**Background**
Laboratories that handle infectious samples and cell cultures need a floor-standing Class II microbiological safety cabinet on its own stand. It protects the user, the work and the room. Users sit at it for hours. Service staff complain that ducts and fans in such cabinets become contaminated.

**Goals**
- Air speeds to EN 12469: at least 0.40 m/s inward at the working opening, 0.25 to 0.50 m/s downward. Exhaust air is HEPA-filtered.
- Ducts and fans stay clean of what is handled.
- Flat work surface at least 1,050 x 400 mm, with 600 mm clear height.
- Working opening at least 180 mm high; equipment 380 mm high can be loaded from the front.
- Knee room 1,000 mm wide, 650 mm high and 300 mm deep.
- Any 300 mm width of the work surface carries 50 kg.
- A 5 litre spill is held and can be wiped out. Lift-out work surfaces fit an autoclave chamber of 350 x 350 x 700 mm.
- The front window moves at the touch of a key. It presses on a hand with at most 50 N, shuts by hand without power with at most 60 N, and stays up if any single part of its suspension or drive breaks.
- The work can be seen from the side. Hoses up to 25 mm enter with the window shut.
- At least 750 lx on the work surface.

**Constraints**
- 300 cabinets a year.
- At most 1,450 mm wide, 900 mm deep and 300 kg. Ceiling 2,400 mm, also during service.
- Passes a 900 x 2,000 mm door, taken apart if need be.
- Stands with its back to a wall; all filters and fans are changed from the front.
- 230 V through an IEC C14 inlet, 10 A.
- Rooms at 15 to 35 °C; wiped with 70% ethanol, fumigated before filter changes.
- The maker has machining, welding, sheet-metal, painting and assembly shops, and suppliers of castings, mouldings, extrusions, forgings, glass, rubber and electronics.

The designer's answer:

**What the air and the user ask for**

1. **Air quantities.** I take 0.45 m/s inward through 1.2 x 0.2 m, which is 390 m³/h. For the downflow I take 700 m³/h. The chamber is 620 mm deep at the work surface and 494 mm under the ceiling, because the front leans back 9°. The downflow is therefore 0.26 m/s at the bottom and 0.33 m/s at the top. All 1,090 m³/h return under the work surface.

2. **Loads.** One work-surface section carries 50 kg, and its front lip a 150 N forearm. The window weighs 152 N along the slope: 14.8 kg of glass and 0.8 kg of carrier.

**Keeping the ducts clean without taking the knee room**

3. **Filter the used air first.** With only a downflow and an exhaust filter, the ducts and fans ahead of them carry contaminated air. I add a first HEPA stage directly under the work surface.

4. **Stand that stage nearly upright.** Laid flat under the whole trough, filter and gaskets take 118 mm and leave 740 - 118 = 622 mm for the knees, before any duct. Laid flat behind the knees, there is room for 353 x 1,200 mm, or 0.42 m². Three cassettes of 372 x 500 mm, tilted 6° in a wedge-shaped box, give 0.56 m². The box's rim ends 363 mm behind the sill. The cassettes drop in from above through the trough.

**Two air streams that must not drift apart**

5. **Three equal fans.** One large fan with a damper would shift the balance as the two upper filters clog at different rates. Two fans feed the downflow with 350 m³/h each; the third feeds the exhaust with 390. Loaded filters are estimated to need 510 and 580 Pa; each fan is rated at 420 m³/h and 600 Pa.

6. **Pressure boxes inside a suction room.** The fans draw from the room they stand in, so leaks in its outer walls run inward.

7. **Main filter out through the front.** Lowering it into the chamber would mean removing lamps and diffusers and handling it overhead. Instead, four M6 bolts are backed off ten turns and springs raise the plenum 10 mm. The gaskets recover 4 mm of that, leaving 6 mm free, and the filter slides out over the shut window. A lift of 13 mm would bring the plenum within 0.1 mm of the exhaust fan's housing. A plunger locks the cable drums while the cables are unhooked.

**A heavy window that is gentle on a hand**

8. **Spring balance and slipping clutch.** Unbalanced, the window would press on a hand with almost its full 152 N. A counterweight would add about 15 kg and need a 447 mm run in side walls that hold windows. A constant-torque spring motor of 2.9 N m on the drum shaft carries 2.9 / 0.020 = 145 N. A worm gearmotor drives the shaft through a clutch set to 0.8 N m, or 40 N. Two cables on one shaft raise both edges alike.

**Spills and cleaning**

9. **Four lift-out sections.** Three sections would each be about 400 mm wide, too wide for the autoclave. Four are 298.5 mm wide, in 2 mm stainless 304.

10. **A kerb in the trough.** A 15 mm kerb surrounds the used-air opening. The trough holds (0.779 - 0.227) m² x 15 mm = 8.3 litres. Channels under the section joints lead drips beyond the kerb.

**A shell that goes through a door**

11. **Separate stand.** Tube runners carry two uprights of 300 x 50 mm. Four M8 bolts and 18 M6 screws hold the shell on stand and filter box. Apart, the shell is about 1,395 mm high and 798 mm deep.

12. **Sheet.** The shell is 1.5 mm steel; the electrics bay and uprights are 2 mm, brackets and filter frames 3 mm. The wet trough is stainless, bare inside. Each side has a 6 mm toughened pane; the left one has three plugged 30 mm ports.

**Making 300 a year**

- Shell, uprights, boxes and cover: laser-cut, bent and welded, then powder-coated. The stand's runners are sawn from steel tube. This volume does not pay for press tools. Bends have an inside radius of one sheet thickness.
- Work surface, filter guard and kerb: laser-cut and bent stainless, passivated.
- Window guides, liners, carrier and seals: extruded, cut to length.
- Drums, bush and carrier pins: turned. Shaft: sawn bright bar, cross-drilled in a jig.
- Panes: cut, drilled and ground before toughening.
- Bought: HEPA filters, fans, gearmotor, spring motor, gas struts, hinges, lamps, power supply, inlet, probes, feet and fasteners.

**Order of assembly**

1. Weld and coat the stand sides, filter box and shell.
2. Screw the box between the stand sides; set the shell on top and bolt it down.
3. Bond in the side panes.
4. Fit lamps, probes and control board, then exhaust filter and fan, plenum with its fans, and main filter.
5. Fit power supply, inlet, mains guard and diffusers; close the service panel.
6. Clamp the first-stage cassettes; lay in guard and work surface.
7. Fit guides, window, drive, cables and struts.
8. Hang the cover with its keypad.
9. Test leaks, air speeds, earthing and alarms.

**Check against the brief**

- Inflow: 0.45 m/s calculated; to be tested.
- Downflow: 0.26 to 0.33 m/s calculated; to be tested, since the lowest value is close to the limit.
- HEPA exhaust, clean ducts and fans: provided by the layout; filter seals to be leak-tested.
- Work surface: met, 1,197 x 465 mm. Clear height: met, 718 mm.
- Working opening: met, 200 mm along the slope, 192 mm above the work surface. Loading height: met, 434 mm.
- Knee room: met, 1,200 wide, 737 high, 363 deep.
- 50 kg on a section: about 72 MPa in the section itself; to be tested, as the trough floor under its legs is not calculated.
- Spill: met, 8.3 litres on a level floor, wiped out once sections and guard are lifted out. Autoclave: met, 299 x 189 x 597 mm.
- Window moved by a key: raising it takes 7 + 12 = 19 N of the clutch's 40 N; to be tested, as the friction is estimated.
- Force on a hand: 40 + 7 - 12 = 35 N with an estimated 12 N of friction, and 47 N with none; to be tested, as the clutch's setting varies. The last 3 N allow clutch and spring motor together an error of only 0.06 N m, so their tolerances must be settled before release.
- Shutting without power: 40 + 12 - 7 = 45 N; to be tested, as it depends on friction.
- Window stays up after one failure: missed. It holds if a spring band breaks or the gearmotor's pin shears, given that friction. If a cable or a drum's pin breaks, the other cable carries all 152 N at one end of the window; whether carrier, glass and guides bear that skewed pull must be worked out. If the spring motor's hub pin shears, about 100 N pulls it down through the clutch. Before release the drum shaft must get an overspeed catch that holds the whole window without the spring motor; the model does not have it yet. Its trip speed, the load as it bites and its place on the shaft have to be worked out. Tests on an open window must cover the spring motor disconnected, including the drop before the catch bites, and also one band or the gearmotor's pin removed, as a slow slide may not trip it.
- Side view and 25 mm hoses: met, 30 mm ports.
- Light: about 900 lx estimated; to be tested.
- Size: met, 1,303 wide, 798 deep, 2,130 high, and about 2,180 with the cover raised. Changing the window under the ceiling is not shown: lifted out over its guides it reaches about 2,900 mm, so a way of taking a guide off instead must be worked out. Door: met, in two parts.
- Mass: 267 kg specified, as estimated from the pieces; to be weighed.
- Front service: to be tested, as the raised plenum clears the exhaust fan by only about 3 mm. The exhaust filter comes out only after the plenum. Back to a wall: met, exhaust and inlet are in the roof.
- C14 inlet, 10 A: met, as 390 W at 230 V is 1.7 A and the window's motor adds 0.3 A.
- Room temperature, ethanol and fumigation: to be tested. To keep the fumigant in, the exhaust grille needs a tight cover, which is not in the model yet.
- Cost: not costed.

Other weak spots:
- Running power. At estimated clean-filter pressures the air takes 70 + 47 W. With 50% efficient fans and 36 W of lamps that is 270 W, or about 290 W at the plug. Loaded filters raise the air's share to 99 + 63 W and the total to about 390 W at the plug, which is the power specified; to be measured.
- The raised plenum clears the exhaust fan's housing by only about 3 mm on nominal sizes, and the filter has 6 mm free; this must be checked on the first cabinet. The bolts themselves do not stop at ten turns, so the service instructions must give the number.

design.py (build123d, millimetres) builds the pieces and their assembly, and ends with product, the parts list, where each made piece names the folder of its shop programs. Its other words: bodies: what moves as one, the first standing still; joins: how the copies of a body hold; joints: a tree, each at 0 in the pose drawn; stops: copies that meet at the end of a range; loops: pins that close a linkage; couples: gears, screws, belts and cables; cables: drawn only; order: each copy with the way it comes from, and how far; show: about six seconds of the product at work; bends: pressed aside as the other moves; carries: the load of its use; yearly: how many are made in a year; spec: the ratings, loads, sizes and flows of such a product; harnesses: wires and cables with their ends, holds and runs, cut to length. Part 1 of 3:

FILE: design.py
"""Class II safety cabinet, 1200 wide, with a first HEPA stage under the worktop and a motor-driven sash."""
from itertools import pairwise
from math import cos, degrees, dist, pi, radians, sin, tan

from build123d import *


# x runs from the back to the front, y across. Heights count from the shell's lower edge, BASE above the floor.
DEPTH, WIDTH, BASE, TOP = 798, 1303, 795, 1325
SHEET, STIFF, PLATE, SEAM = 1.5, 2, 3, 0.25
SIDE, INSIDE, CHAMBER = WIDTH / 2, WIDTH / 2 - SHEET, 600
LEAN, FRONT_X, WALL_X = 9, 755, 145
TROUGH, TROUGH_X, TROUGH_FRONT, LAP = 55, 28, 747, 8
SILL = [(783, -44), (DEPTH, -30), (DEPTH, -10), *((x, (x - FRONT_X) * tan(radians(LEAN))) for x in (785, TROUGH_FRONT - SHEET))]
WORK, CEILING, DECK = 15, 735, 800
RECESS_X, RECESS_SILL, POST = 255, 12, 16
WINDOW_X, WINDOW_SILL, WINDOW_POST, PANE_LAP, GLASS, TAPE = 298, 22, 25, 8, 6, 2
PORTS, PORT = [(420 + 90 * k, 160) for k in range(3)], 30
SETTING_BLOCK = (60, GLASS, 2)
HEPA, FRAME, FOAM, SQUEEZED, INSET = 110, 20, 6, 4, 2  # filters and their gaskets
BAY_X, BAY, LIP = 425, 1180, 24  # electrics bay

# Stand and filter box
STAND_X, RUNNER, RUNNER_TOP, TUBE_W, TUBE_H, STUB = 85, 700, 150, 50, 40, 85
UPRIGHT, HEAD, BOLT_X, FOOT_PLATE, STAND_Y = 300, 8, 80, 12, INSIDE - TUBE_W / 2
UPRIGHT_H = BASE - TROUGH - HEAD - RUNNER_TOP
BOX_BACK, BOX_FRONT, BOX_H, BOX_LEAN = 60, 410, 600, 6
RIM = -TROUGH - SQUEEZED - PLATE  # underside of the box's rim
BOX_TOE = BOX_FRONT - BOX_H * tan(radians(BOX_LEAN))
AIR_WAYS = [(63, WALL_X - 3), (210, 400)]  # clean air up, used air down
SEAT_X, CASSETTE, CASSETTE_TOE, CASSETTE_DROP, CASSETTE_PITCH = 208, (372, 500), 30, 300, 381
DIVIDER, ROOF_RIB, FLOOR_STRIP = (6, 490, 25), (6, 680, 25), (50, 1280, PLATE)  # flat bars
SECTION, SECTION_BACK, SECTION_FRONT, UPSTAND = 299.5, 172, 640, 120
GUARD_X, GUARD_H, KERB, CHANNEL_X = (204, 412), 20, 15, (197, 450)
SCREEN_X, SCREEN, SCREEN_LAP = 390, (456, 588, 0.5), 12

# Filters, pressure boxes and fans
STACK = HEPA + 2 * SQUEEZED
MAIN, MAIN_X, EXHAUST, EXHAUST_X = (450, 1140), 365, (305, 610), 242
HOOD = [(224, 0), (224, 67), (35, 219), (-100, 219), (-100, 25), (-224, 25), (-224, 0)]
PAN, OUTLET, SCROLL, SCROLL_AT, FAN_Y = 45, (68, 180), 86, (-52, -120), 450
LIFT, LIFT_SPRING, LIFT_WIRE = 10, 11, 1.4  # with its four bolts backed off ten turns, springs raise the plenum off the main filter and 3 mm short of the exhaust fan
FAN_HOLES = [(a * 30, b * 100) for a in (-1, 1) for b in (-1, 1)]

# Sash and drive: places on the sloped front are across, up the slope, and out of it
GUIDE_W, GUIDE_T, GUIDE_L, GUIDE_Y, PAD = 33.5, 22, 1322, 640, 6
OPENING, SEAL = 200, 8  # working opening, over the seal on the sill
SASH_W, SASH_L, SASH_OUT, SASH_AT, SASH_OPEN = 1256, 786, 15, OPENING + SEAL, 245
CARRIER, SASH_PINS, CABLE_Y, TOP_STOP = 1180, (-450, 450), 536, (12, 40, 6)
EYE_T, EYE_L = 2.5, 24  # the cables' swaged eyes
CABLE_OUT = SASH_OUT + 6 + EYE_T / 2
DRUM, SHAFT, SHAFT_UP, BRACKET_Y = 20, 12, 1290, 520
GEARBOX, MOTOR_HOLES = 44, [(a * 17, b * 17) for a in (-1, 1) for b in (-1, 1)]
# A spring motor on the shaft carries 145 of the sash's 152 N, and the gearmotor drives through a clutch that slips at 40 N:
# a hand under the glass bears 35 N, the cables stay taut, without power the sash is pulled shut by hand, and it stays up if one of the four bands breaks.
BALANCER, BALANCER_Y, CROSS_PIN = 60, 330, 4
LOCK_R, LOCK_HOLES, LOCK_TRAVEL = 15.5, 6, 6  # a plunger holds the drums while the cables are off for a filter change
PANEL, PANEL_UP, LEDGE_UP = (1233, 408), 988, 766

# Cover and keypad
BROW, CREASE, CHIN, SWING = (606, TOP), (738, 712), (700, 643), 70
HINGE_Y, HINGE_UP, LUG_Y, LUG_UP, LUG_DOWN, EYE = 615, 5, 619, 720, 175, 30
BUFFER, BUFFER_UP, COVER_GAP = (20, 30, 10), 672, 3
HINGE_HOLES, HINGE_PLATE = [(19, -18), (19, 18)], 6
KEYPAD_Y, KEYPAD, DISPLAY_X, ALARM, STANDOFF, FILM = 350, (420, 60), -60, (35, 0), 12, 0.5
KEYS = {"fan": (-160, 0), "light": (-130, 0), "up": (110, 15), "down": (110, -15), "menu": (80, 0), "enter": (140, 0)}
KEY_BOARD, KEY_HOLES = (360, 48), [(-172, 17), (-145, -17), (0, 17), (0, -17), (90, -18), (130, 18)]
BOARD, BOARD_HOLES, PCB = (160, 100), [(a * 74, b * 44) for a in (-1, 1) for b in (-1, 1)], 1.6
MAINS_X, MAINS_Y, MAINS_W, MAINS_FLOOR = 515, -100, 104, 1245  # guard over the mains terminals

BOTH = (-1, 1)
BOTTOM = (Align.CENTER, Align.CENTER, Align.MIN)
FLIP = Rot(180, 0, 0)
CLEAR, CLINCH = {3: 3.4, 4: 4.5, 5: 5.5, 6: 6.6, 8: 9}, {4: (5.4, 7.9, 2), 5: (6.4, 8.7, 2), 6: (8.7, 11, 4)}


def front(h, out=0):
    """The point of the sloped front at a height, or of a plane that far out of it."""
    return FRONT_X - h * tan(radians(LEAN)) + out / cos(radians(LEAN)), h


def facing(x, h, rise=0, y=0):
    """A frame on a face that looks forward: x across, y up the face, z out of it."""
    return Location(Plane((x, y, h), x_dir=(0, 1, 0), z_dir=(cos(radians(rise)), 0, sin(radians(rise)))))


def between(a, b, y=0):
    """The same at the middle of a face that runs down from a to b."""
    down = Vector(b[0] - a[0], 0, b[1] - a[1])
    return Location(Plane(((a[0] + b[0]) / 2, y, (a[1] + b[1]) / 2), x_dir=(0, 1, 0), z_dir=down.cross(Axis.Y.direction)))


def behind(seats, grip):
    """The places of the nuts for screws that grip so much."""
    return [seat * Pos(0, 0, -grip) * FLIP for seat in seats]


BODY, FRONT, SEAT, BAY_WALL = Pos(0, 0, BASE), facing(FRONT_X, 0, LEAN), facing(SEAT_X, RIM, -BOX_LEAN), facing(BAY_X + STIFF, 1252)
FACE, BEVEL = between(BROW, CREASE), between(CREASE, CHIN, KEYPAD_Y)
SASH = FRONT * Pos(0, SASH_AT, SASH_OUT)
AXLE = Pos((FRONT * Pos(0, SHAFT_UP, CABLE_OUT - DRUM)).position)
REACH = AXLE.position.X - BAY_X - STIFF
HINGE = Pos(front(TOP)[0] + 1.5, 0, TOP + HINGE_UP)
PLENUM, EXHAUST_BOX = Pos(MAIN_X, 0, DECK + STACK + PLATE), Pos(EXHAUST_X, 0, TOP - SHEET - STACK - PLATE)
SUPPLY, CONTROL, INLET = BAY_WALL * Pos(60, 0, 0), BAY_WALL * Pos(-240, 0, 6), Pos(490, -110, TOP)
FANS = [*(PLENUM * Pos(HOOD[3][0], y, HOOD[3][1] - 54) * Rot(0, -90, 0) for y in (-FAN_Y, FAN_Y)), EXHAUST_BOX * Pos(-82, 0, -PAN) * FLIP]
PROBES = [Pos(WALL_X - SHEET, 250, 765) * Rot(0, -90, 0), EXHAUST_BOX * Pos(-60, EXHAUST[1] / 2, -22) * Rot(-90, 0, 0)]
GLANDS = [BAY_WALL * Pos(-380, 0, 0), Pos(MAIN_X, -585, DECK)]
LAMPS = [Pos(x, 0, DECK - SHEET) * FLIP for x in (270, 460)]
TEST_PORTS = [Pos(WALL_X, -450, 70) * Rot(0, 90, 0), Pos(500, 430, BAY + STIFF)]  # aerosol goes in behind the first stage and is sampled in the fan room
BRACKETS = [*(AXLE * Pos(0, k * BRACKET_Y, 0) * Rot(90 - 90 * k, 0, 0) for k in BOTH), AXLE * Pos(0, BALANCER_Y, 0)]
MOTOR, SPRING_MOTOR, LOCK = AXLE * Pos(0, -BRACKET_Y, 0) * Rot(-90, 0, 0), BRACKETS[2] * Rot(90, 0, 0), BRACKETS[1] * Pos(LOCK_R, 0, 0) * Rot(90, 0, 0)
DRUMS = [AXLE * Pos(0, k * (BRACKET_Y + 6), 0) * Rot(-90 * k, 0, 0) for k in BOTH]
POST_LUGS = [FRONT * Pos(k * LUG_Y, LUG_UP, GUIDE_T) * Rot(0, 0, 90 - 90 * k) for k in BOTH]
COVER_LUGS = [FACE * Pos(k * (LUG_Y + 2 * PLATE + 16), dist(BROW, CREASE) / 2 - LUG_DOWN, -SHEET) * FLIP * Rot(0, 0, 90 + 90 * k) for k in BOTH]
PIVOTS = [lug * Pos(PLATE, 0, EYE) * Rot(0, 90, 0) for lug in POST_LUGS + COVER_LUGS]
EYES = [(pivot * Pos(0, 0, 8)).position for pivot in PIVOTS]
STRUTS = [Location(Plane(a, x_dir=(0, 1, 0), z_dir=b - a)) for a, b in zip(EYES, EYES[2:])]
STRUT_SHUT = (EYES[2] - EYES[0]).length
STRUT_STROKE = (HINGE.position + (EYES[2] - HINGE.position).rotate(Axis.Y, -SWING) - EYES[0]).length - STRUT_SHUT
STAND = [Pos(STAND_X, k * STAND_Y, RUNNER_TOP) for k in BOTH]
STUBS = [side * Pos(RUNNER / 2, 0, 0) * Rot(0, 0, a) * Pos((RUNNER - TUBE_H) / 2, 0, -STUB) for side in STAND for a in (0, 180)]
UPRIGHTS = [side * Pos(UPRIGHT / 2, 0, 0) * Rot(0, 0, 90 - 90 * k) for side, k in zip(STAND, BOTH)]
LIDS = [Pos(STAND_X + UPRIGHT / 2, k * (CHAMBER + STIFF / 2), RUNNER_TOP) for k in BOTH]
RAIL = Pos(0, -CASSETTE_DROP - CASSETTE[1] / 2 - CASSETTE_TOE)  # on the filter seat; the dividers stand on it
CASSETTES = [SEAT * Pos(k * CASSETTE_PITCH, -CASSETTE_DROP, 0) for k in (-1, 0, 1)]
DIFFUSERS = [Pos(0, k * CHAMBER / 2, CEILING) for k in BOTH]

# Where the screws bear; z points out of the work. Screws and rods through the shell, but for the lift bolts, are set in thread sealant, which locks them and closes their holes.
STAND_BOLTS = [Pos(STAND_X + UPRIGHT / 2 + a * BOLT_X, k * STAND_Y, SHEET - TROUGH) for k in BOTH for a in BOTH]
BOX_SCREWS = [Pos(STAND_X + UPRIGHT / 2 + 85, k * (CHAMBER - SHEET), RUNNER_TOP - BASE + h) * Rot(90 * k, 0, 0) for k in BOTH for h in (120, 440)]
RIM_ROW = [216 * (n - 2.5) for n in range(6)]
RIM_SCREWS = [Pos(BOX_BACK - 14, y, RIM) * FLIP for y in RIM_ROW]
TROUGH_SCREWS = [Pos(x, y, SHEET - TROUGH) for x in ((AIR_WAYS[0][1] + AIR_WAYS[1][0]) / 2, BOX_FRONT + 14) for y in RIM_ROW]
CLAMP = SEAT * Pos(0, CASSETTE[1] / 2 - CASSETTE_DROP, SQUEEZED + HEPA)
CASSETTE_RODS = [CLAMP * Pos(k * CASSETTE_PITCH / 2, -20, -SQUEEZED - HEPA) for k in (-3, -1, 1, 3)]
LIFT_BOLTS = [Pos(MAIN_X + a * 165, b * (MAIN[1] / 2 + 14), DECK) for a in BOTH for b in BOTH]
EXHAUST_RODS = [Pos(EXHAUST_X + a * 110, b * (EXHAUST[1] / 2 + 14), TOP - SHEET) * FLIP for a in BOTH for b in BOTH]
FAN_SCREWS = [fan * Pos(x, y, STIFF) for fan in FANS for x, y in FAN_HOLES]
LAMP_SCREWS = [lamp * Pos(0, k * 584, STIFF) for lamp in LAMPS for k in BOTH]
DIFFUSER_SCREWS = [half * Pos(front(CEILING)[0] - 14, k * 200, 0) * FLIP for half in DIFFUSERS for k in BOTH]
LEDGE_HOLES = [(8, 170 * n) for n in range(-3, 4)]
PANEL_HOLES = [(y, 192) for _, y in LEDGE_HOLES] + [(k * 608, 130 * n) for k in BOTH for n in (-1, 0, 1)]
LEDGE_SCREWS = [FRONT * Pos(y, LEDGE_UP + s, 2 + SHEET) for s, y in LEDGE_HOLES]
PANEL_SCREWS = [FRONT * Pos(y, PANEL_UP + s, 2 + SHEET) for y, s in PANEL_HOLES]
BAY_ROW, LEFT_ROW, RIGHT_ROW = PANEL_SCREWS[:-6], PANEL_SCREWS[-6:-3], PANEL_SCREWS[-3:]
GUIDE_SCREWS = [FRONT * Pos(k * GUIDE_Y, s, GUIDE_T) for k in BOTH for s in (22, 1228)]
LUG_SCREWS = [lug * Pos(GUIDE_Y - LUG_Y, k * 16, PLATE) for lug in POST_LUGS for k in BOTH]
BRACKET_SCREWS = [bracket * Pos(PLATE - REACH, 22, k * 33) * Rot(0, 90, 0) for bracket in BRACKETS for k in BOTH]
MOTOR_SCREWS = [unit * Pos(x, y, -PLATE) * FLIP for unit in (MOTOR, SPRING_MOTOR) for x, y in MOTOR_HOLES]
SUPPLY_SCREWS = [SUPPLY * Pos(115.5 * k, 45 * k, SHEET) for k in BOTH]
BOARD_SCREWS = [CONTROL * Pos(x, y, PCB) for x, y in BOARD_HOLES]
KEY_SCREWS = [BEVEL * Pos(x, y, -STANDOFF - PCB) * FLIP for x, y in KEY_HOLES]
LEAVES = [HINGE * Pos(0, k * HINGE_Y, -HINGE_UP) * Rot(0, 0, turn) for turn in (180, 0) for k in BOTH]
HINGE_SCREWS = [leaf * Pos(x, y, PLATE) for leaf in LEAVES for x, y in HINGE_HOLES]
MAINS_SCREWS = [Pos(MAINS_X + 12, MAINS_Y + 30 * k, TOP - 2 * SHEET) * FLIP for k in BOTH]
EARTHS = [BAY_WALL * Pos(-140, 10, 0), *(HINGE * Pos(36 * k, 100, -HINGE_UP - SHEET) * FLIP for k in BOTH), BAY_WALL * Pos(-142, 42, 0)]  # for inlet, roof, cover and supply

# Sash switches and cable ties; a tie mount's x lies along its bundle
REED, MAGNET_AT, UPWARD = (28, 10, 0, 6), (-610, SASH_L - 20), Rot(0, 0, 90)  # the bar magnet lies along the reeds
REEDS = [FRONT * Pos(-624, SASH_AT + MAGNET_AT[1] + lift, GUIDE_T) * UPWARD for lift in (PAD - SASH_AT, 0, SASH_OPEN)]
TIES = {**{f"top {k}": ("Back and roof-1", Pos(x, y, TOP - SHEET) * FLIP) for k, (x, y) in enumerate(((270, -420), (130, 450)), 1)},
        **{f"back {k}": ("Back and roof-1", facing(SHEET, 1230, y=y)) for k, y in enumerate((-280, 0, 280), 1)},
        **{f"left {k}": ("Left side-1", Pos(MAIN_X, -INSIDE, h) * Rot(-90, 0, 0) * UPWARD) for k, h in enumerate((1150, 920), 1)},
        "duct": ("Back and roof-1", facing(SHEET, 875, y=260) * UPWARD),
        **{f"roof {k}": ("Back and roof-1", Pos(495, y, TOP - SHEET) * FLIP * Rot(0, 0, turn)) for k, (y, turn) in enumerate(((-400, 90), (-560, 90), (-175, 0)), 1)},
        **{f"guide {k}": ("Left guide-1", FRONT * Pos(-GUIDE_Y, s, GUIDE_T) * UPWARD) for k, s in enumerate((1280, 1095, 875), 1)},
        **{f"cover {k}": ("Cover-1", FACE * Pos(y, s, -SHEET) * FLIP * Rot(0, 0, turn)) for k, (y, s, turn) in enumerate(((20, 285, 0), (364, 150, 90), (364, -200, 90)), 1)}}


def strip(path, width, t=SHEET, plane=Plane.XZ):
    """Adds sheet that is bent along a path, to an inside radius of one thickness. The metal lies left of the path."""
    face = [Vector(p) for p in path]
    left = [Vector(a.Y - b.Y, b.X - a.X).normalized() for a, b in pairwise(face)]
    back = [p + (m + n) * (t / (1 + m.dot(n))) for p, m, n in zip(face, left[:1] + left, left + left[-1:])]
    radii = [2 * t if m.cross(n).Z > 0 else t for m, n in pairwise(left)]
    with BuildSketch(plane) as section:
        Polygon(*face, *back[::-1], align=None)
        for corner, r in [*zip(face[1:], radii), *zip(back[1:], (3 * t - r for r in radii))]:
            fillet(section.vertices().sort_by_distance(corner)[0], r)
    extrude(section.sketch, width / 2, both=True)


def flat(outline, t=SHEET, y=0, mode=Mode.ADD):
    """Adds a flat of sheet with an outline in x and z, centred on y."""
    with BuildSketch(Plane.XZ.offset(-y)) as face:
        Polygon(*outline, align=None)
    extrude(face.sketch, t / 2, both=True, mode=mode)


def notch(outline, y):
    """Cuts an outline in x and z out of both side edges of a strip, from y outward."""
    for k in BOTH:
        flat(outline, 200, k * (y + 100), Mode.SUBTRACT)


def square(x0, z0, x1, z1):
    return [(x0, z0), (x1, z0), (x1, z1), (x0, z1)]


def pierce(places, d, depth=8):
    with Locations(*places):
        Cylinder(d / 2, 2 * depth, mode=Mode.SUBTRACT)


def slots(place, length, width, pitch, count, turn=0, depth=4):
    """Cuts a grid of slots about a place."""
    with BuildSketch(place) as grid:
        with GridLocations(*pitch, *count):
            SlotOverall(length, width, rotation=turn)
    extrude(grid.sketch, depth, both=True, mode=Mode.SUBTRACT)


def air_ways():
    """Cuts the two openings between trough and filter box."""
    for x0, x1 in AIR_WAYS:
        with BuildSketch(Pos((x0 + x1) / 2, 0)) as opening:
            RectangleRounded(x1 - x0, 2 * CHAMBER - 28, 5)
        extrude(opening.sketch, FOAM, both=True, mode=Mode.SUBTRACT)


def ears(h, t=SHEET):
    """Adds the two ears that carry a floor forward into the posts."""
    with Locations(*((front(h, -SHEET - SEAM)[0], k * (INSIDE + CHAMBER) / 2, h) for k in BOTH)):
        Box(10, INSIDE - CHAMBER - 4, t, align=(Align.MAX, Align.CENTER, Align.MAX))


def local(frame, places):
    return [frame.inverse() * place for place in places]


def window(grow):
    """The side window's outline, grown by a lap."""
    return [(WINDOW_X - grow, WINDOW_SILL - grow), front(WINDOW_SILL - grow, grow - WINDOW_POST), front(CEILING + grow, grow - WINDOW_POST), (WINDOW_X - grow, CEILING + grow)]


# Stand

def make_runner():
    with BuildPart() as p:
        with BuildSketch(Plane.YZ * Pos(0, -TUBE_H / 2)):
            RectangleRounded(TUBE_W, TUBE_H, 4)
            RectangleRounded(TUBE_W - 4, TUBE_H - 4, 2, mode=Mode.SUBTRACT)
        extrude(amount=RUNNER)
        split(bisect_by=Plane((0, 0, 0), z_dir=(1, 0, 1)))
        split(bisect_by=Plane((RUNNER, 0, 0), z_dir=(-1, 0, 1)))
        with Locations((UPRIGHT / 2, 0, 0)):
            Hole(3, 3)  # vents the upright
    return p.part


def make_stub():
    with BuildPart() as p:
        with BuildSketch():
            RectangleRounded(TUBE_H, TUBE_W, 4)
            RectangleRounded(TUBE_H - 4, TUBE_W - 4, 2, mode=Mode.SUBTRACT)
        extrude(amount=STUB)
        split(bisect_by=Plane((TUBE_H / 2, 0, STUB), z_dir=(1, 0, -1)))
    return p.part


def make_foot_plate():
    with BuildPart() as p:
        with BuildSketch():
            RectangleRounded(TUBE_H, TUBE_W, 4)
            Circle(6, mode=Mode.SUBTRACT)  # M12
        extrude(amount=-FOOT_PLATE)
    return p.part


def make_upright():
    x, y = UPRIGHT / 2, TUBE_W / 2
    with BuildPart() as p:
        strip([(x, -y), (x, y), (-x, y), (-x, -y)], UPRIGHT_H, STIFF, Plane.XY.offset(UPRIGHT_H / 2))
    return p.part


def make_upright_lid():
    with BuildPart() as p:
        Box(UPRIGHT - 2 * STIFF, STIFF, UPRIGHT_H, align=BOTTOM)
        pierce(local(BODY.inverse() * LIDS[0], BOX_SCREWS[:2]), CLINCH[6][0])
    return p.part


def make_head_plate():
    with BuildPart() as p:
        with BuildSketch():
            RectangleRounded(UPRIGHT, TUBE_W, 2)
            with GridLocations(2 * BOLT_X, 0, 2, 1):
                Circle(4, mode=Mode.SUBTRACT)  # M8
        extrude(amount=HEAD)
    return p.part


# Filter box, about its rim's underside

def make_box_front():
    with BuildPart() as p:
        strip([(BOX_BACK + SHEET, -BOX_H), (BOX_TOE, -BOX_H), (BOX_FRONT, -0.2)], 2 * (CHAMBER - SHEET))
    return p.part


def make_box_back():
    with BuildPart() as p:
        Box(SHEET, 2 * (CHAMBER - SHEET), BOX_H, align=(Align.MIN, Align.CENTER, Align.MAX))
    return p.part


def make_box_end():
    with BuildPart() as p:
        flat([(BOX_BACK, 0), (BOX_BACK, -BOX_H), (BOX_TOE, -BOX_H), (BOX_FRONT, 0)])
        for seat in local(Pos(0, CHAMBER, RIM), BOX_SCREWS[2:]):
            slots(seat, 11, CLEAR[6], (0, 0), (1, 1), 90)  # the box rises to the trough before these screws are tightened
    return p.part


def make_box_rim(t=PLATE, d=CLINCH[6][0]):
    with BuildPart() as p:
        with BuildSketch(Pos((BOX_BACK + BOX_FRONT) / 2, 0)):
            RectangleRounded(BOX_FRONT - BOX_BACK + 50, 2 * CHAMBER, 5)
        extrude(amount=t)
        air_ways()
        pierce(local(Pos(0, 0, RIM), RIM_SCREWS), CLEAR[6])
        pierce(local(Pos(0, 0, RIM), TROUGH_SCREWS), d, 12)
    return p.part


def make_box_gasket():
    return make_box_rim(FOAM, CLEAR[6])


def make_filter_seat():
    length = (BOX_H - SHEET) / cos(radians(BOX_LEAN)) - 0.2
    with BuildPart() as p:
        with BuildSketch():
            with Locations((0, -0.2 - length / 2)):
                Rectangle(2 * (CHAMBER - SHEET), length)
            with Locations(*local(SEAT, CASSETTES)):
                RectangleRounded(*within(CASSETTE, FRAME), 5, mode=Mode.SUBTRACT)
        extrude(amount=-STIFF)
        pierce(local(SEAT, CASSETTE_RODS), CLINCH[6][0])
    return p.part


def make_cassette_rail():  # a cassette slides down the flare and stands loose while it leans; the clamp bar levers it tight about its toe
    out = HEPA + SQUEEZED
    with BuildPart() as p:
        strip([(0, 0), (0, out), (18, out), (140, out + 82)], 2 * (CHAMBER - SHEET), STIFF, Plane.YZ)
    return p.part


def make_bar(size):
    with BuildPart() as p:
        Box(*size, align=BOTTOM)
    return p.part


def make_clamp_bar():
    with BuildPart() as p:
        strip([(-36, 0), (0, 0), (0, -18)], 3 * CASSETTE_PITCH + 20, PLATE, Plane.YZ)
        pierce(local(CLAMP * Pos(0, 0, -HEPA), CASSETTE_RODS), CLEAR[6])
    return p.part


# Shell; its seams and corners are welded airtight and ground

def make_trough():
    x0, x1, rim = TROUGH_X, TROUGH_FRONT, TROUGH + LAP
    with BuildPart() as p:
        strip([(x0, rim), (x0, 0), (x1, 0), (x1, TROUGH + SILL[-1][1] - SHEET)], 2 * (INSIDE - SHEET - SEAM))
        notch(square(0, -1, DEPTH, 3 * SHEET), INSIDE - 2 * SHEET)
        strip([(-INSIDE, rim), (-INSIDE, 0), (INSIDE, 0), (INSIDE, rim)], x1 - x0 - 4 * SHEET, plane=Plane.YZ.offset((x0 + x1) / 2))
        for k in BOTH:
            flat(square(x0, 3 * SHEET, x1, rim), y=k * (INSIDE - SHEET / 2))
        air_ways()
        pierce(local(Pos(0, 0, -TROUGH), RIM_SCREWS), CLINCH[6][0], 12)
        pierce(local(Pos(0, 0, -TROUGH), TROUGH_SCREWS), CLEAR[6])
        pierce(local(Pos(0, 0, -TROUGH), STAND_BOLTS), CLEAR[8])
    return p.part


def make_sill():
    with BuildPart() as p:
        strip(SILL, 2 * (INSIDE - SHEET))
    return p.part


def make_sill_end():
    with BuildPart() as p:
        flat([(TROUGH_FRONT, SILL[0][1]), *SILL[:-1], (TROUGH_FRONT, SILL[-1][1])])
    return p.part


def make_spill_dam():  # the wet trough's rear wall, under the chamber wall
    y, floor = INSIDE - SHEET, SHEET - TROUGH
    half = [(y - SHEET, floor), (y, floor + SHEET), (y, LAP)]
    with BuildPart() as p:
        with BuildSketch(Plane.YZ):
            Polygon(*half, *((-a, h) for a, h in half[::-1]), align=None)
        extrude(amount=-SHEET)
    return p.part


def make_spill_kerb():  # two close round the used air's opening, so that the trough holds 8 litres
    x, y = (AIR_WAYS[1][1] - AIR_WAYS[1][0]) / 2, CHAMBER - 14
    with BuildPart() as p:
        strip([(0, y), (x, y), (x, -y), (0, -y)], KERB, plane=Plane.XY.offset(KERB / 2))
    return p.part


def make_pocket_floor():  # shuts the hollow side and post off from the trough
    with BuildPart() as p:
        Box(FRONT_X - 2 * SHEET - WALL_X, INSIDE - CHAMBER - 2 * SHEET, SHEET, align=(Align.MIN, Align.CENTER, Align.MIN))
    return p.part


def make_chamber_wall():
    with BuildPart() as p:
        with Locations((0, 0, LAP)):
            Box(SHEET, 2 * INSIDE, DECK - SHEET - LAP, align=(Align.MAX, Align.CENTER, Align.MIN))
        pierce(local(Pos(WALL_X, 0, 0), PROBES[:1] + TEST_PORTS[:1]), 12.5)
    return p.part


def make_diffuser_ledge():
    with BuildPart() as p:
        strip([(15, 0), (0, 0), (0, -18)], 2 * CHAMBER)
    return p.part


def make_right_side():
    edge, length = 2 * SHEET, TOP / cos(radians(LEAN)) - 2
    with BuildPart() as p:
        flat([(0, 0), front(0, -edge), front(TOP, -edge), (0, TOP)], y=SIDE - SHEET / 2)
        strip([(SIDE, -2 * edge), (SIDE, 0), (CHAMBER, 0)], length - 1, plane=Plane(FRONT * Pos(0, (length + 1) / 2, 0) * Rot(90, 0, 0)))
        flat([(RECESS_X, RECESS_SILL), front(RECESS_SILL, -POST), front(DECK - SHEET, -POST), (RECESS_X, DECK - SHEET)], 4, SIDE, Mode.SUBTRACT)
        pierce(RIGHT_ROW + behind(GUIDE_SCREWS[2:] + LUG_SCREWS[2:], GUIDE_T), CLINCH[4][0])
    return p.part


def make_left_side():
    return mirror(make_right_side(), Plane.XZ)


def make_reveal():
    with BuildPart() as p:
        strip([front(RECESS_SILL, SHEET - POST), (RECESS_X, RECESS_SILL), (RECESS_X, DECK - SHEET)], INSIDE - CHAMBER - SHEET)
    return p.part


def make_post_back():
    with BuildPart() as p:
        strip([front(DECK - SHEET - 0.25, -POST), front(RECESS_SILL, -POST)], INSIDE - CHAMBER - SHEET)
    return p.part


def make_window_frame():
    with BuildPart() as p:
        with BuildSketch(Plane.XZ) as face:
            Polygon(*window(0), align=None)
            fillet(face.vertices(), 8)
        flat([(WALL_X, 0), front(0, -SHEET), front(DECK - SHEET, -SHEET), (WALL_X, DECK - SHEET)])
        extrude(face.sketch, SHEET, both=True, mode=Mode.SUBTRACT)
    return p.part


def make_deck():  # the main filter's seat, with the header over the opening
    drop, rear = CEILING + SHEET, MAIN_X - MAIN[0] / 2 - 10
    with BuildPart() as p:
        strip([(front(drop)[0] - 24, drop), front(drop), front(DECK), (rear, DECK)], 2 * INSIDE)
        notch(square(front(DECK)[0] - 5, 0, DEPTH, TOP), CHAMBER - SEAM)
        notch(square(0, 0, DEPTH, DECK - 10), CHAMBER - SEAM)
        ears(DECK)
        with BuildSketch(Pos(MAIN_X, 0, DECK)):
            RectangleRounded(*within(MAIN, FRAME), 5)
        extrude(amount=-SHEET, mode=Mode.SUBTRACT)
        pierce(LEDGE_SCREWS + LAMP_SCREWS + DIFFUSER_SCREWS, CLINCH[4][0])
        pierce(LIFT_BOLTS, CLINCH[6][0])
        pierce(GLANDS[1:], 12.5)
    return p.part


def make_header_web():  # closes the header to a box beam under the main filter's front gasket
    seat = MAIN_X + MAIN[0] / 2 - FRAME
    with BuildPart() as p:
        strip([(front(CEILING + SHEET)[0] - 21, CEILING + 2.5 * SHEET), (seat + 14, DECK - SHEET), (seat + 1, DECK - SHEET)], 2 * CHAMBER)
    return p.part


def make_bay():
    with BuildPart() as p:
        strip([front(BAY - LIP), front(BAY + STIFF), (BAY_X + STIFF, BAY + STIFF), (BAY_X + STIFF, TOP - SHEET)], 2 * INSIDE, STIFF)
        notch(square(front(BAY)[0] - 6, 0, DEPTH, TOP), CHAMBER - SEAM)
        ears(BAY + STIFF, STIFF)
        pierce(BAY_ROW + SUPPLY_SCREWS, CLINCH[4][0])
        pierce(BRACKET_SCREWS, CLINCH[5][0])
        pierce(BOARD_SCREWS, 4.2, 12)
        pierce(EARTHS[::3], 5)
        pierce(GLANDS[:1], 20.5)
        pierce(TEST_PORTS[1:], 12.5)
    return p.part


def make_back_and_roof():
    with BuildPart() as p:
        strip([front(TOP - 16), front(TOP), (0, TOP), (0, 0), (TROUGH_X, 0)], 2 * INSIDE)
        notch(square(front(TOP)[0] - 4, 0, DEPTH, TOP + 1), CHAMBER - SEAM)
        slots(Pos(EXHAUST_X, 0, TOP), 125, 10, (135, 20), (2, 28))  # exhaust grille
        pierce(EXHAUST_RODS, CLINCH[6][0])
        pierce(HINGE_SCREWS[:4], CLEAR[5])
        pierce(MAINS_SCREWS, CLINCH[4][0])
        pierce(EARTHS[1:2], 5)
        with Locations(INLET):
            Box(28, 48, 8, mode=Mode.SUBTRACT)  # IEC 60320 C14 inlet
    return p.part


def make_mains_guard():
    x, y, back, top = MAINS_X, MAINS_W / 2, BAY_X + STIFF + 2.5, TOP - 2 * SHEET
    low, high = MAINS_FLOOR + 2 * SHEET, top - SHEET
    with BuildPart() as p:
        strip([(back, MAINS_FLOOR), (x, MAINS_FLOOR), (x, top), (x + 20, top)], MAINS_W - 4 * SHEET)
        strip([(back, -y), (x, -y), (x, y), (back + 29, y)], high - low, plane=Plane.XY.offset((low + high) / 2))
        pierce(local(Pos(0, MAINS_Y, 0), MAINS_SCREWS), CLEAR[4])
    return p.part


# Chamber

def make_pane(ports=()):
    with BuildPart() as p:
        with BuildSketch() as face:
            Polygon(*window(PANE_LAP), align=None)
            fillet(face.vertices(), 5)
            for port in ports:
                with Locations(port):
                    Circle(PORT / 2, mode=Mode.SUBTRACT)
        extrude(amount=GLASS)
    return p.part


def make_glazing_tape():
    with BuildPart() as p:
        with BuildSketch():
            Polygon(*window(PANE_LAP), align=None)
            Polygon(*window(0), align=None, mode=Mode.SUBTRACT)
        extrude(amount=TAPE)
    return p.part


def make_pad(length, width, t):
    with BuildPart() as p:
        with BuildSketch():
            RectangleRounded(length, width, 1)
        extrude(amount=t)
    return p.part


def make_worktop():  # one section on six legs, with the V intake in front and the return band behind
    x0, x1, y, legs = SECTION_BACK, SECTION_FRONT, SECTION / 2 - 0.5, WORK + TROUGH - SHEET
    path = [(743, -6), (694, -30), (x1, 0), (x0, 0), (x0, UPSTAND - 10), (WALL_X + 3, UPSTAND)]
    (lip, rise), (vee, dip) = path[:2]
    cheek = [(x1 - 6, -8.5), (x1 + 10, -8.5), (vee, dip - 2.7), (lip - 3, rise - 4), (lip - 3, -legs), (lip - 23, -legs), (lip - 23, 10 - legs), (x1 - 6, 10 - legs)]  # carries the lip
    with BuildPart() as p:
        strip(path, 2 * y, STIFF)
        notch([(x0 - 5, 6), (x0 - 5, -9), (x1 + 1, -9), (x1 + 9.33, 6)], y - 2 * STIFF)
        strip([(y, -25), (y, 0), (-y, 0), (-y, -25)], x1 - x0 - 12, STIFF, Plane.YZ.offset((x0 + x1) / 2))
        for k in BOTH:
            for outline in (square(x0 + 6, -legs, x0 + 22, -25), square(x1 - 26, -legs, x1 - 6, -25), cheek):
                flat(outline, STIFF, k * (y - STIFF / 2))
        for face, length in ((between(path[1], path[0]), 30), (between(path[2], path[1]), 34), (between(path[4], path[3]), 70)):
            slots(face, length, 8, (13, 0), (21, 1), 90)
        with BuildSketch(between(path[2], path[1])) as grip:  # finger hole to lift it by
            RectangleRounded(60, 34, 4)
        extrude(grip.sketch, 4, both=True, mode=Mode.SUBTRACT)
    return p.part


def make_filter_guard():
    x0, x1 = GUARD_X
    with BuildPart() as p:
        strip([(x1, 0), (x1, GUARD_H), (x0, GUARD_H), (x0, 0)], 2 * CHAMBER - 10)
        for k in (-1.5, -0.5, 0.5, 1.5):
            slots(Pos((x0 + x1) / 2, k * SECTION, GUARD_H), 48, 10, (58, 20), (3, 12))
    return p.part


def make_spill_channel():  # under each joint of the worktop; both ends lie beyond the kerb
    x0, x1 = CHANNEL_X
    with BuildPart() as p:
        strip([(-15, 12), (-15, 0), (15, 0), (15, 12)], x1 - x0, plane=Plane.YZ.offset((x0 + x1) / 2))
    return p.part


def make_diffuser():  # the frame of a woven screen, which evens out air and light
    x0, x1, y = WALL_X + 4, front(CEILING)[0] - 5, CHAMBER / 2 - 1
    with BuildPart() as p:
        strip([(-y, 15), (-y, 0), (y, 0), (y, 15)], x1 - x0 - 40, plane=Plane.YZ.offset((x0 + x1 - 40) / 2))
        strip([(x0, 0), (x1, 0)], 2 * y - 6 * SHEET)
        with BuildSketch(Pos(SCREEN_X, 0)):
            RectangleRounded(*within(SCREEN[:2], SCREEN_LAP), 8)
        extrude(amount=SHEET, mode=Mode.SUBTRACT)
        pierce(local(DIFFUSERS[0], DIFFUSER_SCREWS[:2]), CLEAR[4])
    return p.part


def make_screen():  # translucent polyester mesh with fused edges
    return make_pad(*SCREEN)


# Pressure boxes, about the face of their frame that they are welded to

def within(size, border):
    return [side - 2 * border for side in size]


def make_gasket(size):
    with BuildPart() as p:
        with BuildSketch():
            RectangleRounded(*within(size, INSET), 2)
            RectangleRounded(*within(size, FRAME), 5, mode=Mode.SUBTRACT)
        extrude(amount=FOAM)
    return p.part


def make_box_frame(size, rods, middle, front_lip=True):
    holes = [Pos(rod.position.X - middle, rod.position.Y) for rod in rods]
    with BuildPart() as p:
        with BuildSketch():
            Rectangle(*within(size, INSET))
            with Locations(*(hole * Pos(0, -4 if hole.position.Y > 0 else 4) for hole in holes)):
                RectangleRounded(40, 30, 5)
        extrude(amount=-PLATE)
        for plane, half, width in ((Plane.XZ, size[0] / 2 + 1 + PLATE, size[1] - 4), (Plane.YZ, size[1] / 2 + 1 + PLATE, 120)):
            lips = [(half, -20), (half, 0), (-half, 0), (-half, -20)]  # they locate the filter
            strip(lips if front_lip or plane == Plane.YZ else lips[1:], width, PLATE, plane)
        with BuildSketch():
            RectangleRounded(*within(size, FRAME), 5)
        extrude(amount=-PLATE, mode=Mode.SUBTRACT)
        pierce(holes, CLEAR[6])
    return p.part


def make_plenum_frame():  # open at the front, where the filter slides out
    return make_box_frame(MAIN, LIFT_BOLTS, MAIN_X, front_lip=False)


def make_exhaust_frame():
    return make_box_frame(EXHAUST, EXHAUST_RODS, EXHAUST_X)


def make_plenum_hood():
    with BuildPart() as p:
        strip(HOOD, MAIN[1] - 8)
        with Locations(*local(PLENUM, FANS[:2])):
            Box(*OUTLET, 8, mode=Mode.SUBTRACT)
        pierce(local(PLENUM, FAN_SCREWS[:8]), CLINCH[4][0])
    return p.part


def make_plenum_end():
    with BuildPart() as p:
        flat(HOOD)
    return p.part


def make_exhaust_pan():
    x, y = EXHAUST[0] / 2, EXHAUST[1] / 2
    with BuildPart() as p:
        strip([(-x, 0), (-x, -PAN), (x, -PAN), (x, 0)], 2 * (y - SHEET - SEAM))
        notch(square(-x - 1, -PAN - 1, x + 1, 3 * SHEET - PAN), y - 2 * SHEET)
        strip([(-y, 0), (-y, -PAN), (y, -PAN), (y, 0)], 2 * x - 4 * SHEET, plane=Plane.YZ)
        for k in BOTH:
            flat(square(-x, 3 * SHEET - PAN, x, 0), y=k * (y - SHEET / 2))
        with Locations(*local(EXHAUST_BOX, FANS[2:])):
            Box(*OUTLET, 8, mode=Mode.SUBTRACT)
        pierce(local(EXHAUST_BOX, FAN_SCREWS[8:]), CLINCH[4][0])
        pierce(local(EXHAUST_BOX, PROBES[1:]), 12.5)
    return p.part


def make_service_panel(t=SHEET, opening=None):
    with BuildPart() as p:
        with BuildSketch():
            RectangleRounded(*PANEL, 4)
            if opening:
                RectangleRounded(*opening, 4, mode=Mode.SUBTRACT)
            with Locations(*PANEL_HOLES):
                Circle(CLEAR[4] / 2, mode=Mode.SUBTRACT)
        extrude(amount=t)
    return p.part


def make_panel_gasket():
    return make_service_panel(3, (2 * CHAMBER, PANEL[1] - 46))


# Sash and drive

def channel(width, depth, wall):
    """Outline of a U that opens toward -x, with the outside of its back on x = 0."""
    half = [(0, width / 2), (-depth, width / 2), (-depth, width / 2 - wall), (-wall, width / 2 - wall)]
    return half + [(x, -y) for x, y in half[::-1]]


GUIDE_SECTION = [[(0, 0), (GUIDE_W, 0), (GUIDE_W, GUIDE_T), (0, GUIDE_T), (0, SASH_OUT + 5), (13.5, SASH_OUT + 5), (13.5, SASH_OUT - 5), (0, SASH_OUT - 5)],
                 square(2, 2, 17, SASH_OUT - 7), square(19, 2, 25, GUIDE_T - 2), square(27, 2, GUIDE_W - 2, GUIDE_T - 2)]  # the screws pass between two webs
LINER_SECTION, SASH_RUBBER_SECTION = [channel(10, 13.5, 1.5)], [channel(8, 30, 1)]
CARRIER_SECTION = [[(9, 6), (-30, 6), (-30, 4), (0, 4), (0, -4), (-30, -4), (-30, -6), (9, -6)]]
LEDGE_SECTION = [[(0, 0), (17.5, 0), (17.5, 3.5), (28, 3.5), (30, 4.5), (30, 5.5), (14, 5.5), (14, 3.5), (0, 3.5)]]
WIPER_SECTION = [[(0, 0), (14, 0), (14, 1.5), (-5, SASH_OUT - 2.4), (-5.8, SASH_OUT - 3.7), (11, 1.5), (0, 1.5)]]  # its lip trails the closing glass, which presses it aside
SEAL_SECTION = [[(0, 4), (SEAL, SASH_OUT), (SEAL - 0.8, SASH_OUT + 0.6), (1.2, 7.4), (1.2, 20), (0, 20)]]  # likewise


def make_profile(section, length, holes=(), d=0):
    """A length of extrusion about z = 0, with holes across it along y."""
    with BuildPart() as p:
        with BuildSketch():
            Polygon(*section[0], align=None)
            for hollow in section[1:]:
                Polygon(*hollow, align=None, mode=Mode.SUBTRACT)
        extrude(amount=length / 2, both=True)
        if holes:
            pierce([Pos(x, 0, z) * Rot(90, 0, 0) for x, z in holes], d, GUIDE_T)
    return p.part


GUIDES = [FRONT * Pos(k * (SIDE - GUIDE_W), PAD + GUIDE_L / 2, 0) * Rot(90, 0, 0) * Rot(0, 90 - 90 * k, 0) for k in BOTH]
GUIDE_HOLES = [[(seat.position.X, seat.position.Z) for seat in local(guide, GUIDE_SCREWS[n:n + 2] + LUG_SCREWS[n:n + 2])] for guide, n in zip(GUIDES, (0, 2))]
SASH_TOP = SASH * Pos(0, SASH_L + 1, 0) * Location(Plane.YZ)
PIN_HOLES, CABLE_HOLES = [(-19, y) for y in SASH_PINS], [(4.5, k * CABLE_Y) for k in BOTH]
CABLE_EYES = [SASH_TOP * Pos(x, 6, z) * Rot(-90, 0, 0) for x, z in CABLE_HOLES]
SASH_HOLES = [(y, SASH_L + 1 + x) for x, y in PIN_HOLES]


def make_guide(hand):
    return make_profile(GUIDE_SECTION, GUIDE_L, GUIDE_HOLES[hand], CLEAR[4])


def make_guide_liner():
    return make_profile(LINER_SECTION, GUIDE_L)


def make_panel_ledge():  # the service panel hooks in here, so that it comes off with the sash shut
    return make_profile(LEDGE_SECTION, 2 * CHAMBER, LEDGE_HOLES, CLEAR[4])


def make_wiper():
    return make_profile(WIPER_SECTION, 2 * (SIDE - GUIDE_W))


def make_sill_seal():
    return make_profile(SEAL_SECTION, 2 * (SIDE - GUIDE_W))


def make_sash_rubber():
    return make_profile(SASH_RUBBER_SECTION, CARRIER, PIN_HOLES, 8)


def make_sash_carrier():
    with BuildPart() as p:
        add(make_profile(CARRIER_SECTION, CARRIER, PIN_HOLES, 8))
        pierce([Pos(x, 0, z) * Rot(90, 0, 0) for x, z in CABLE_HOLES], 4)  # M4
    return p.part


def make_sash():
    with BuildPart() as p:
        with BuildSketch():
            RectangleRounded(SASH_W, SASH_L, 3, align=(Align.CENTER, Align.MIN))
            with Locations(*SASH_HOLES):
                Circle(5, mode=Mode.SUBTRACT)
        extrude(amount=GLASS / 2, both=True)
    return p.part


def turned(profile):
    """Adds a solid of revolution about z from its outline in radius and height."""
    with BuildSketch(Plane.XZ) as half:
        Polygon(*profile, align=None)
    revolve(half.sketch, Axis.Z)


SASH_PIN = [(0, 0), (3.5, 0), (4.04, 0.5), (4.04, 12), (5.5, 12), (5.5, 13.5), (0, 13.5)]  # its head faces the service panel, which keeps it in
BUSH = [(6.05, -12), (7.5, -12), (8.04, -11), (8.04, 0), (11, 0), (11, 2.5), (6.05, 2.5)]
DRUM_PROFILE = [(6.015, 0), (23, 0), (23, 2), (DRUM - 1, 2), (DRUM - 1, 18), (23, 18), (23, 20), (14, 20), (14, 34), (6.015, 34)]
DRUM_PIN, SLEEVE_PIN, HUB_PIN = (Pos(0, 0, z) * Rot(0, 90, 0) for z in (27, GEARBOX + 7, BALANCER + 7))
DRIVE_PINS = [*(drum * DRUM_PIN for drum in DRUMS), MOTOR * SLEEVE_PIN, SPRING_MOTOR * HUB_PIN]
DRUM_ANCHOR = Pos(-DRUM - 0.4, 0, 19)
LOCK_SEATS = PolarLocations(LOCK_R, LOCK_HOLES, degrees((PAD - SASH_AT) / DRUM)).locations  # one meets the plunger when the sash is shut


def make_turned(profile):
    with BuildPart() as p:
        turned(profile)
    return p.part


def make_drum():
    with BuildPart() as p:
        turned(DRUM_PROFILE)
        pierce([DRUM_PIN], CROSS_PIN, 15)
        pierce(LOCK_SEATS, 4.2, LOCK_TRAVEL)
        pierce([DRUM_ANCHOR], 2.5, 1)  # the cable passes here and is crimped behind the flange
    return p.part


SHAFT_L, SHAFT_HOLES = 2 * (BRACKET_Y + 42), local(AXLE * Rot(90, 0, 0), DRIVE_PINS)


def make_shaft():
    with BuildPart() as p:
        Cylinder(SHAFT / 2, SHAFT_L)
        pierce(SHAFT_HOLES, CROSS_PIN)
    return p.part


def make_drive_bracket():  # takes the gearmotor, the spring motor, or the bush and the drum lock
    with BuildPart() as p:
        strip([(-REACH, 34), (-REACH, 0), (20 - REACH, 0)], 88, PLATE, Plane.XY)
        flat([(20 - REACH, -44), (-30, -27), (27, -27), (27, 27), (-30, 27), (20 - REACH, 44)], PLATE, PLATE / 2)
        pierce([Rot(90, 0, 0)], 16)
        pierce([Pos(x, 0, z) * Rot(90, 0, 0) for x, z in MOTOR_HOLES], CLEAR[4])
        pierce(local(BRACKETS[1], [LOCK]), 8)  # M8 x 1
        pierce(local(BRACKETS[1], BRACKET_SCREWS[2:4]), CLEAR[5])
    return p.part


# Cover

def make_cover():
    rear, chin = (HINGE.position.X + 1.5, TOP), (CHIN[0] - 11, CHIN[1])
    down = (Vector(CREASE) - Vector(BROW)).normalized()
    bevel = (Vector(CHIN) - Vector(CREASE)).normalized()
    relief, across = Vector(CREASE) + bevel * 4, Vector(-bevel.Y, bevel.X) * 8
    inward = Vector(down.Y, -down.X) * 3 * SHEET
    with BuildPart() as p:
        strip([chin, CHIN, CREASE, BROW, rear], 2 * (INSIDE - SEAM))
        notch([(BROW[0] - 5, TOP + 5), (BROW[0] - 5, TOP - 5), relief - across, relief + across, (DEPTH, TOP + 5)], SIDE - 2 * SHEET)
        strip([(SIDE, -12), (SIDE, 0), (-SIDE, 0), (-SIDE, -12)], dist(BROW, CREASE) - 12, plane=Plane(FACE * Rot(90, 0, 0)))
        for k in BOTH:
            flat([front(TOP, GUIDE_T + COVER_GAP), front(CHIN[1], GUIDE_T + COVER_GAP), CHIN, Vector(CREASE) + inward + down * 5, Vector(BROW) + inward + down * -1], y=k * (SIDE - SHEET / 2))
        pierce(HINGE_SCREWS[4:], CLEAR[5])
        pierce(EARTHS[2:3], 5)
        pierce(KEY_SCREWS, 4.2, 16)
        pierce([BEVEL * Pos(at) for at in KEYS.values()], 13)
        pierce([BEVEL * Pos(ALARM)], 6)
        with Locations(BEVEL * Pos(DISPLAY_X, 0)):
            Box(72, 26, 8, mode=Mode.SUBTRACT)
    return p.part


def make_hinge_plate():  # leads the struts' thrust from a hinge leaf into the side wall
    with BuildPart() as p:
        with BuildSketch():
            with Locations((7, 0)):
                RectangleRounded(49, 2 * (INSIDE - HINGE_Y), 2, align=(Align.MIN, Align.CENTER))
            with Locations(*HINGE_HOLES):
                Circle(2.5, mode=Mode.SUBTRACT)  # M5
        extrude(amount=-HINGE_PLATE)
    return p.part


def make_strut_lug():
    with BuildPart() as p:
        strip([(0, EYE + 8), (0, 0), (29, 0)], 50, PLATE)
        pierce([Pos(0, 0, EYE) * Rot(0, 90, 0)], CLEAR[6])
        pierce(local(POST_LUGS[0], LUG_SCREWS[:2]), CLEAR[4])
    return p.part


def make_overlay():
    with BuildPart() as p:
        with BuildSketch():
            RectangleRounded(*KEYPAD, 22)
            with Locations(*KEYS.values()):
                Circle(6.25, mode=Mode.SUBTRACT)
            with Locations(ALARM):
                Circle(2.5, mode=Mode.SUBTRACT)
            with Locations((DISPLAY_X, 0)):
                RectangleRounded(71, 25, 1, mode=Mode.SUBTRACT)
        extrude(amount=FILM)
    return p.part


def make_keypad_seal():  # clear skin under the overlay: it covers display and lamp, and hugs the caps
    with BuildPart() as p:
        with BuildSketch():
            RectangleRounded(*KEYPAD, 22)
            with Locations(*KEYS.values()):
                Circle(5.4, mode=Mode.SUBTRACT)
        extrude(amount=FILM)
    return p.part


def make_board(size, holes):
    with BuildPart() as p:
        with BuildSketch():
            Rectangle(*size)
            with Locations(*holes):
                Circle(1.6, mode=Mode.SUBTRACT)
        extrude(amount=PCB)
    return p.part


# Bought units

def make_filter(size):
    with BuildPart() as p:
        with BuildSketch():
            Rectangle(*size)
            Rectangle(*within(size, FRAME), mode=Mode.SUBTRACT)
        extrude(amount=HEPA)
        chamfer(p.faces().sort_by(Axis.Z)[-1].outer_wire().edges(), 2.5)
        with Locations((0, 0, HEPA / 2)), GridLocations(0, 20, 1, size[1] // 20 - 2):
            Box(size[0] - FRAME, 10, HEPA - 10)
    return p.part


def make_cassette():
    with BuildPart() as p:
        add(make_filter(CASSETTE))
        with BuildSketch(Pos(0, -(CASSETTE[1] + CASSETTE_TOE) / 2 + 2.5)):
            Rectangle(CASSETTE[0], CASSETTE_TOE + 5)
        extrude(amount=HEPA)
        chamfer(p.edges().filter_by(Axis.X).group_by(Axis.Y)[0], 2.5)
        with BuildSketch(Pos(0, CASSETTE[1] / 2, HEPA / 2)):  # handle
            RectangleRounded(116, 72, 12)
            RectangleRounded(100, 56, 4, mode=Mode.SUBTRACT)
            split(bisect_by=Plane.ZX)
        extrude(amount=5, both=True)
    return p.part


FAN_SOCKET = Pos(OUTLET[0] / 2, 0, 40) * Rot(0, 90, 0)


def make_fan():  # about its outlet, which blows toward -z
    hub = Pos(SCROLL_AT[0], 0, -SCROLL_AT[1]) * Rot(90, 0, 0)
    with BuildPart() as p:
        for wall, mode in ((0, Mode.ADD), (1, Mode.SUBTRACT)):
            with Locations(hub):
                Cylinder(SCROLL - wall, OUTLET[1] - 2 * wall, mode=mode)
            Box(OUTLET[0] - 2 * wall, OUTLET[1] - 2 * wall, -SCROLL_AT[1], align=BOTTOM, mode=mode)
        with BuildSketch():
            RectangleRounded(96, 220, 4)
            Rectangle(OUTLET[0] - 2, OUTLET[1] - 2, mode=Mode.SUBTRACT)
            with Locations(*FAN_HOLES):
                Circle(CLEAR[4] / 2, mode=Mode.SUBTRACT)
        extrude(amount=STIFF)
        pierce([hub], 112, 100)
        with Locations(hub):
            Cylinder(18, OUTLET[1] + 6)
        with BuildSketch(hub * Pos(0, 0, OUTLET[1] / 2), hub * FLIP * Pos(0, 0, OUTLET[1] / 2)):
            with PolarLocations(38, 3):
                Rectangle(66, 8)
        extrude(amount=3)
        with Locations(FAN_SOCKET):
            Box(14, 14, 10, align=BOTTOM)
    return p.part


def make_impeller():
    with BuildPart() as p:
        with BuildSketch():
            with PolarLocations(60, 16):
                Rectangle(14, 1.5, rotation=35)
        extrude(amount=82, both=True)
        Cylinder(67, 2)
        Cylinder(34, 70)
        Hole(18.05)
    return p.part

def make_gearmotor():
    with BuildPart() as p:
        Box(52, 52, GEARBOX, align=BOTTOM)
        with Locations(Pos(-26, 4, GEARBOX / 2) * Rot(0, -90, 0)):
            Cylinder(21, 80, align=BOTTOM)
        Hole(7.55)
        pierce([Pos(at) for at in MOTOR_HOLES], 4, 10)
    return p.part


def make_hub(length, pin):  # the hollow shaft of the gearmotor or of the spring motor
    with BuildPart() as p:
        turned([(6.015, 0), (7.5, 0), (7.5, length + 0.1), (14, length + 0.1), (14, length + 14), (6.015, length + 14)])
        pierce([pin], CROSS_PIN, 15)
    return p.part


def make_spring_motor():
    with BuildPart() as p:
        with BuildSketch(Pos(-28, 0)):
            SlotCenterToCenter(56, 62)
        extrude(amount=BALANCER)
        Hole(7.55)
        pierce([Pos(at) for at in MOTOR_HOLES], 4, 10)
    return p.part


def make_drum_lock():
    with BuildPart() as p:
        add(make_hexagon(10, 5, d=8, length=4))
        Cylinder(4, 18, align=BOTTOM)
        Hole(2.03)
    return p.part


def make_cable_eye():
    with BuildPart() as p:
        with BuildSketch():
            Circle(4.5)
            Rectangle(8, 4, align=(Align.MIN, Align.CENTER))
            Circle(2.15, mode=Mode.SUBTRACT)
        extrude(amount=EYE_T)
        with Locations(Pos(6, 0, EYE_T / 2) * Rot(0, 90, 0)):
            Cylinder(2.5, EYE_L - 6, align=BOTTOM)
    return p.part


def make_strut_end(profile):
    with BuildPart() as p:
        Cylinder(7.5, 15.5, rotation=(0, 90, 0))
        turned(profile)
        pierce([Rot(0, 90, 0)], 8.1)
    return p.part


STRUT_L = STRUT_SHUT - 110
STRUT_TUBE = [(0, 0), (3, 0), (3, 14), (7.5, 14), (7.5, STRUT_L), (3.05, STRUT_L), (3.05, STRUT_L - 12), (6.05, STRUT_L - 12), (6.05, 18), (0, 18)]
PISTON = STRUT_SHUT - STRUT_L + 12 + STRUT_STROKE
STRUT_ROD = [(0, 0), (3, 0), (3, PISTON), (6, PISTON), (6, PISTON + 8), (0, PISTON + 8)]


def make_hinge_leaf(fixed):
    k = -1 if fixed else 1
    with BuildPart() as p:
        with Locations((k * 17.5, 0, PLATE / 2 - HINGE_UP)):
            Box(24, 60, PLATE)
        for y, length in ((-22.5, 15), (22.5, 15)) if fixed else ((0, 29.8),):
            with Locations((0, y, 0)):
                Cylinder(4.9, length, rotation=(90, 0, 0))
                with Locations((k * 4.5, 0, PLATE / 2 - HINGE_UP)):
                    Box(5, length, PLATE)
        Cylinder(2.5 if fixed else 2.55, 60, rotation=(90, 0, 0), mode=Mode.ADD if fixed else Mode.SUBTRACT)
        pierce([Pos(k * x, y) for x, y in HINGE_HOLES], CLEAR[5])
    return p.part


def make_blocks(*blocks, holes=(), d=CLEAR[4]):
    """A unit's outside: boxes of length, width, and from one height to another."""
    with BuildPart() as p:
        for length, width, z0, z1 in blocks:
            with Locations((0, 0, z0)):
                Box(length, width, z1 - z0, align=BOTTOM)
        if holes:
            pierce([Pos(at) for at in holes], d)
    return p.part


def make_inlet():  # IEC 60320 C14
    with BuildPart() as p:
        add(make_blocks((32, 52, 0, 3), (27.6, 47.6, -30, 0), (29, 10, -4, -SHEET - 0.05)))
        with Locations((0, -11, -14)):
            Box(24.5, 16.5, 18, align=BOTTOM, mode=Mode.SUBTRACT)
            with Locations((-7, -2), (7, -2), (0, 2)):
                Box(2, 4, 15, align=BOTTOM)
        with Locations((0, 14, 3)):
            Box(19, 12, 3, align=BOTTOM)
    return p.part


def make_screw(d, length, head, height):
    return make_turned([(0, -length), (d / 2, -length), (d / 2, 0), (head / 2, 0), (head / 2, 0.3 * height), (0.3 * head, height), (0, height)])


def make_hexagon(flats, height, bore=0, d=0, length=0):
    with BuildPart() as p:
        with BuildSketch():
            RegularPolygon(flats / 2, 6, major_radius=False)
        extrude(amount=height)
        if length:
            Cylinder(d / 2, length, align=(Align.CENTER, Align.CENTER, Align.MAX))
        if bore:
            Hole(bore / 2)
    return p.part
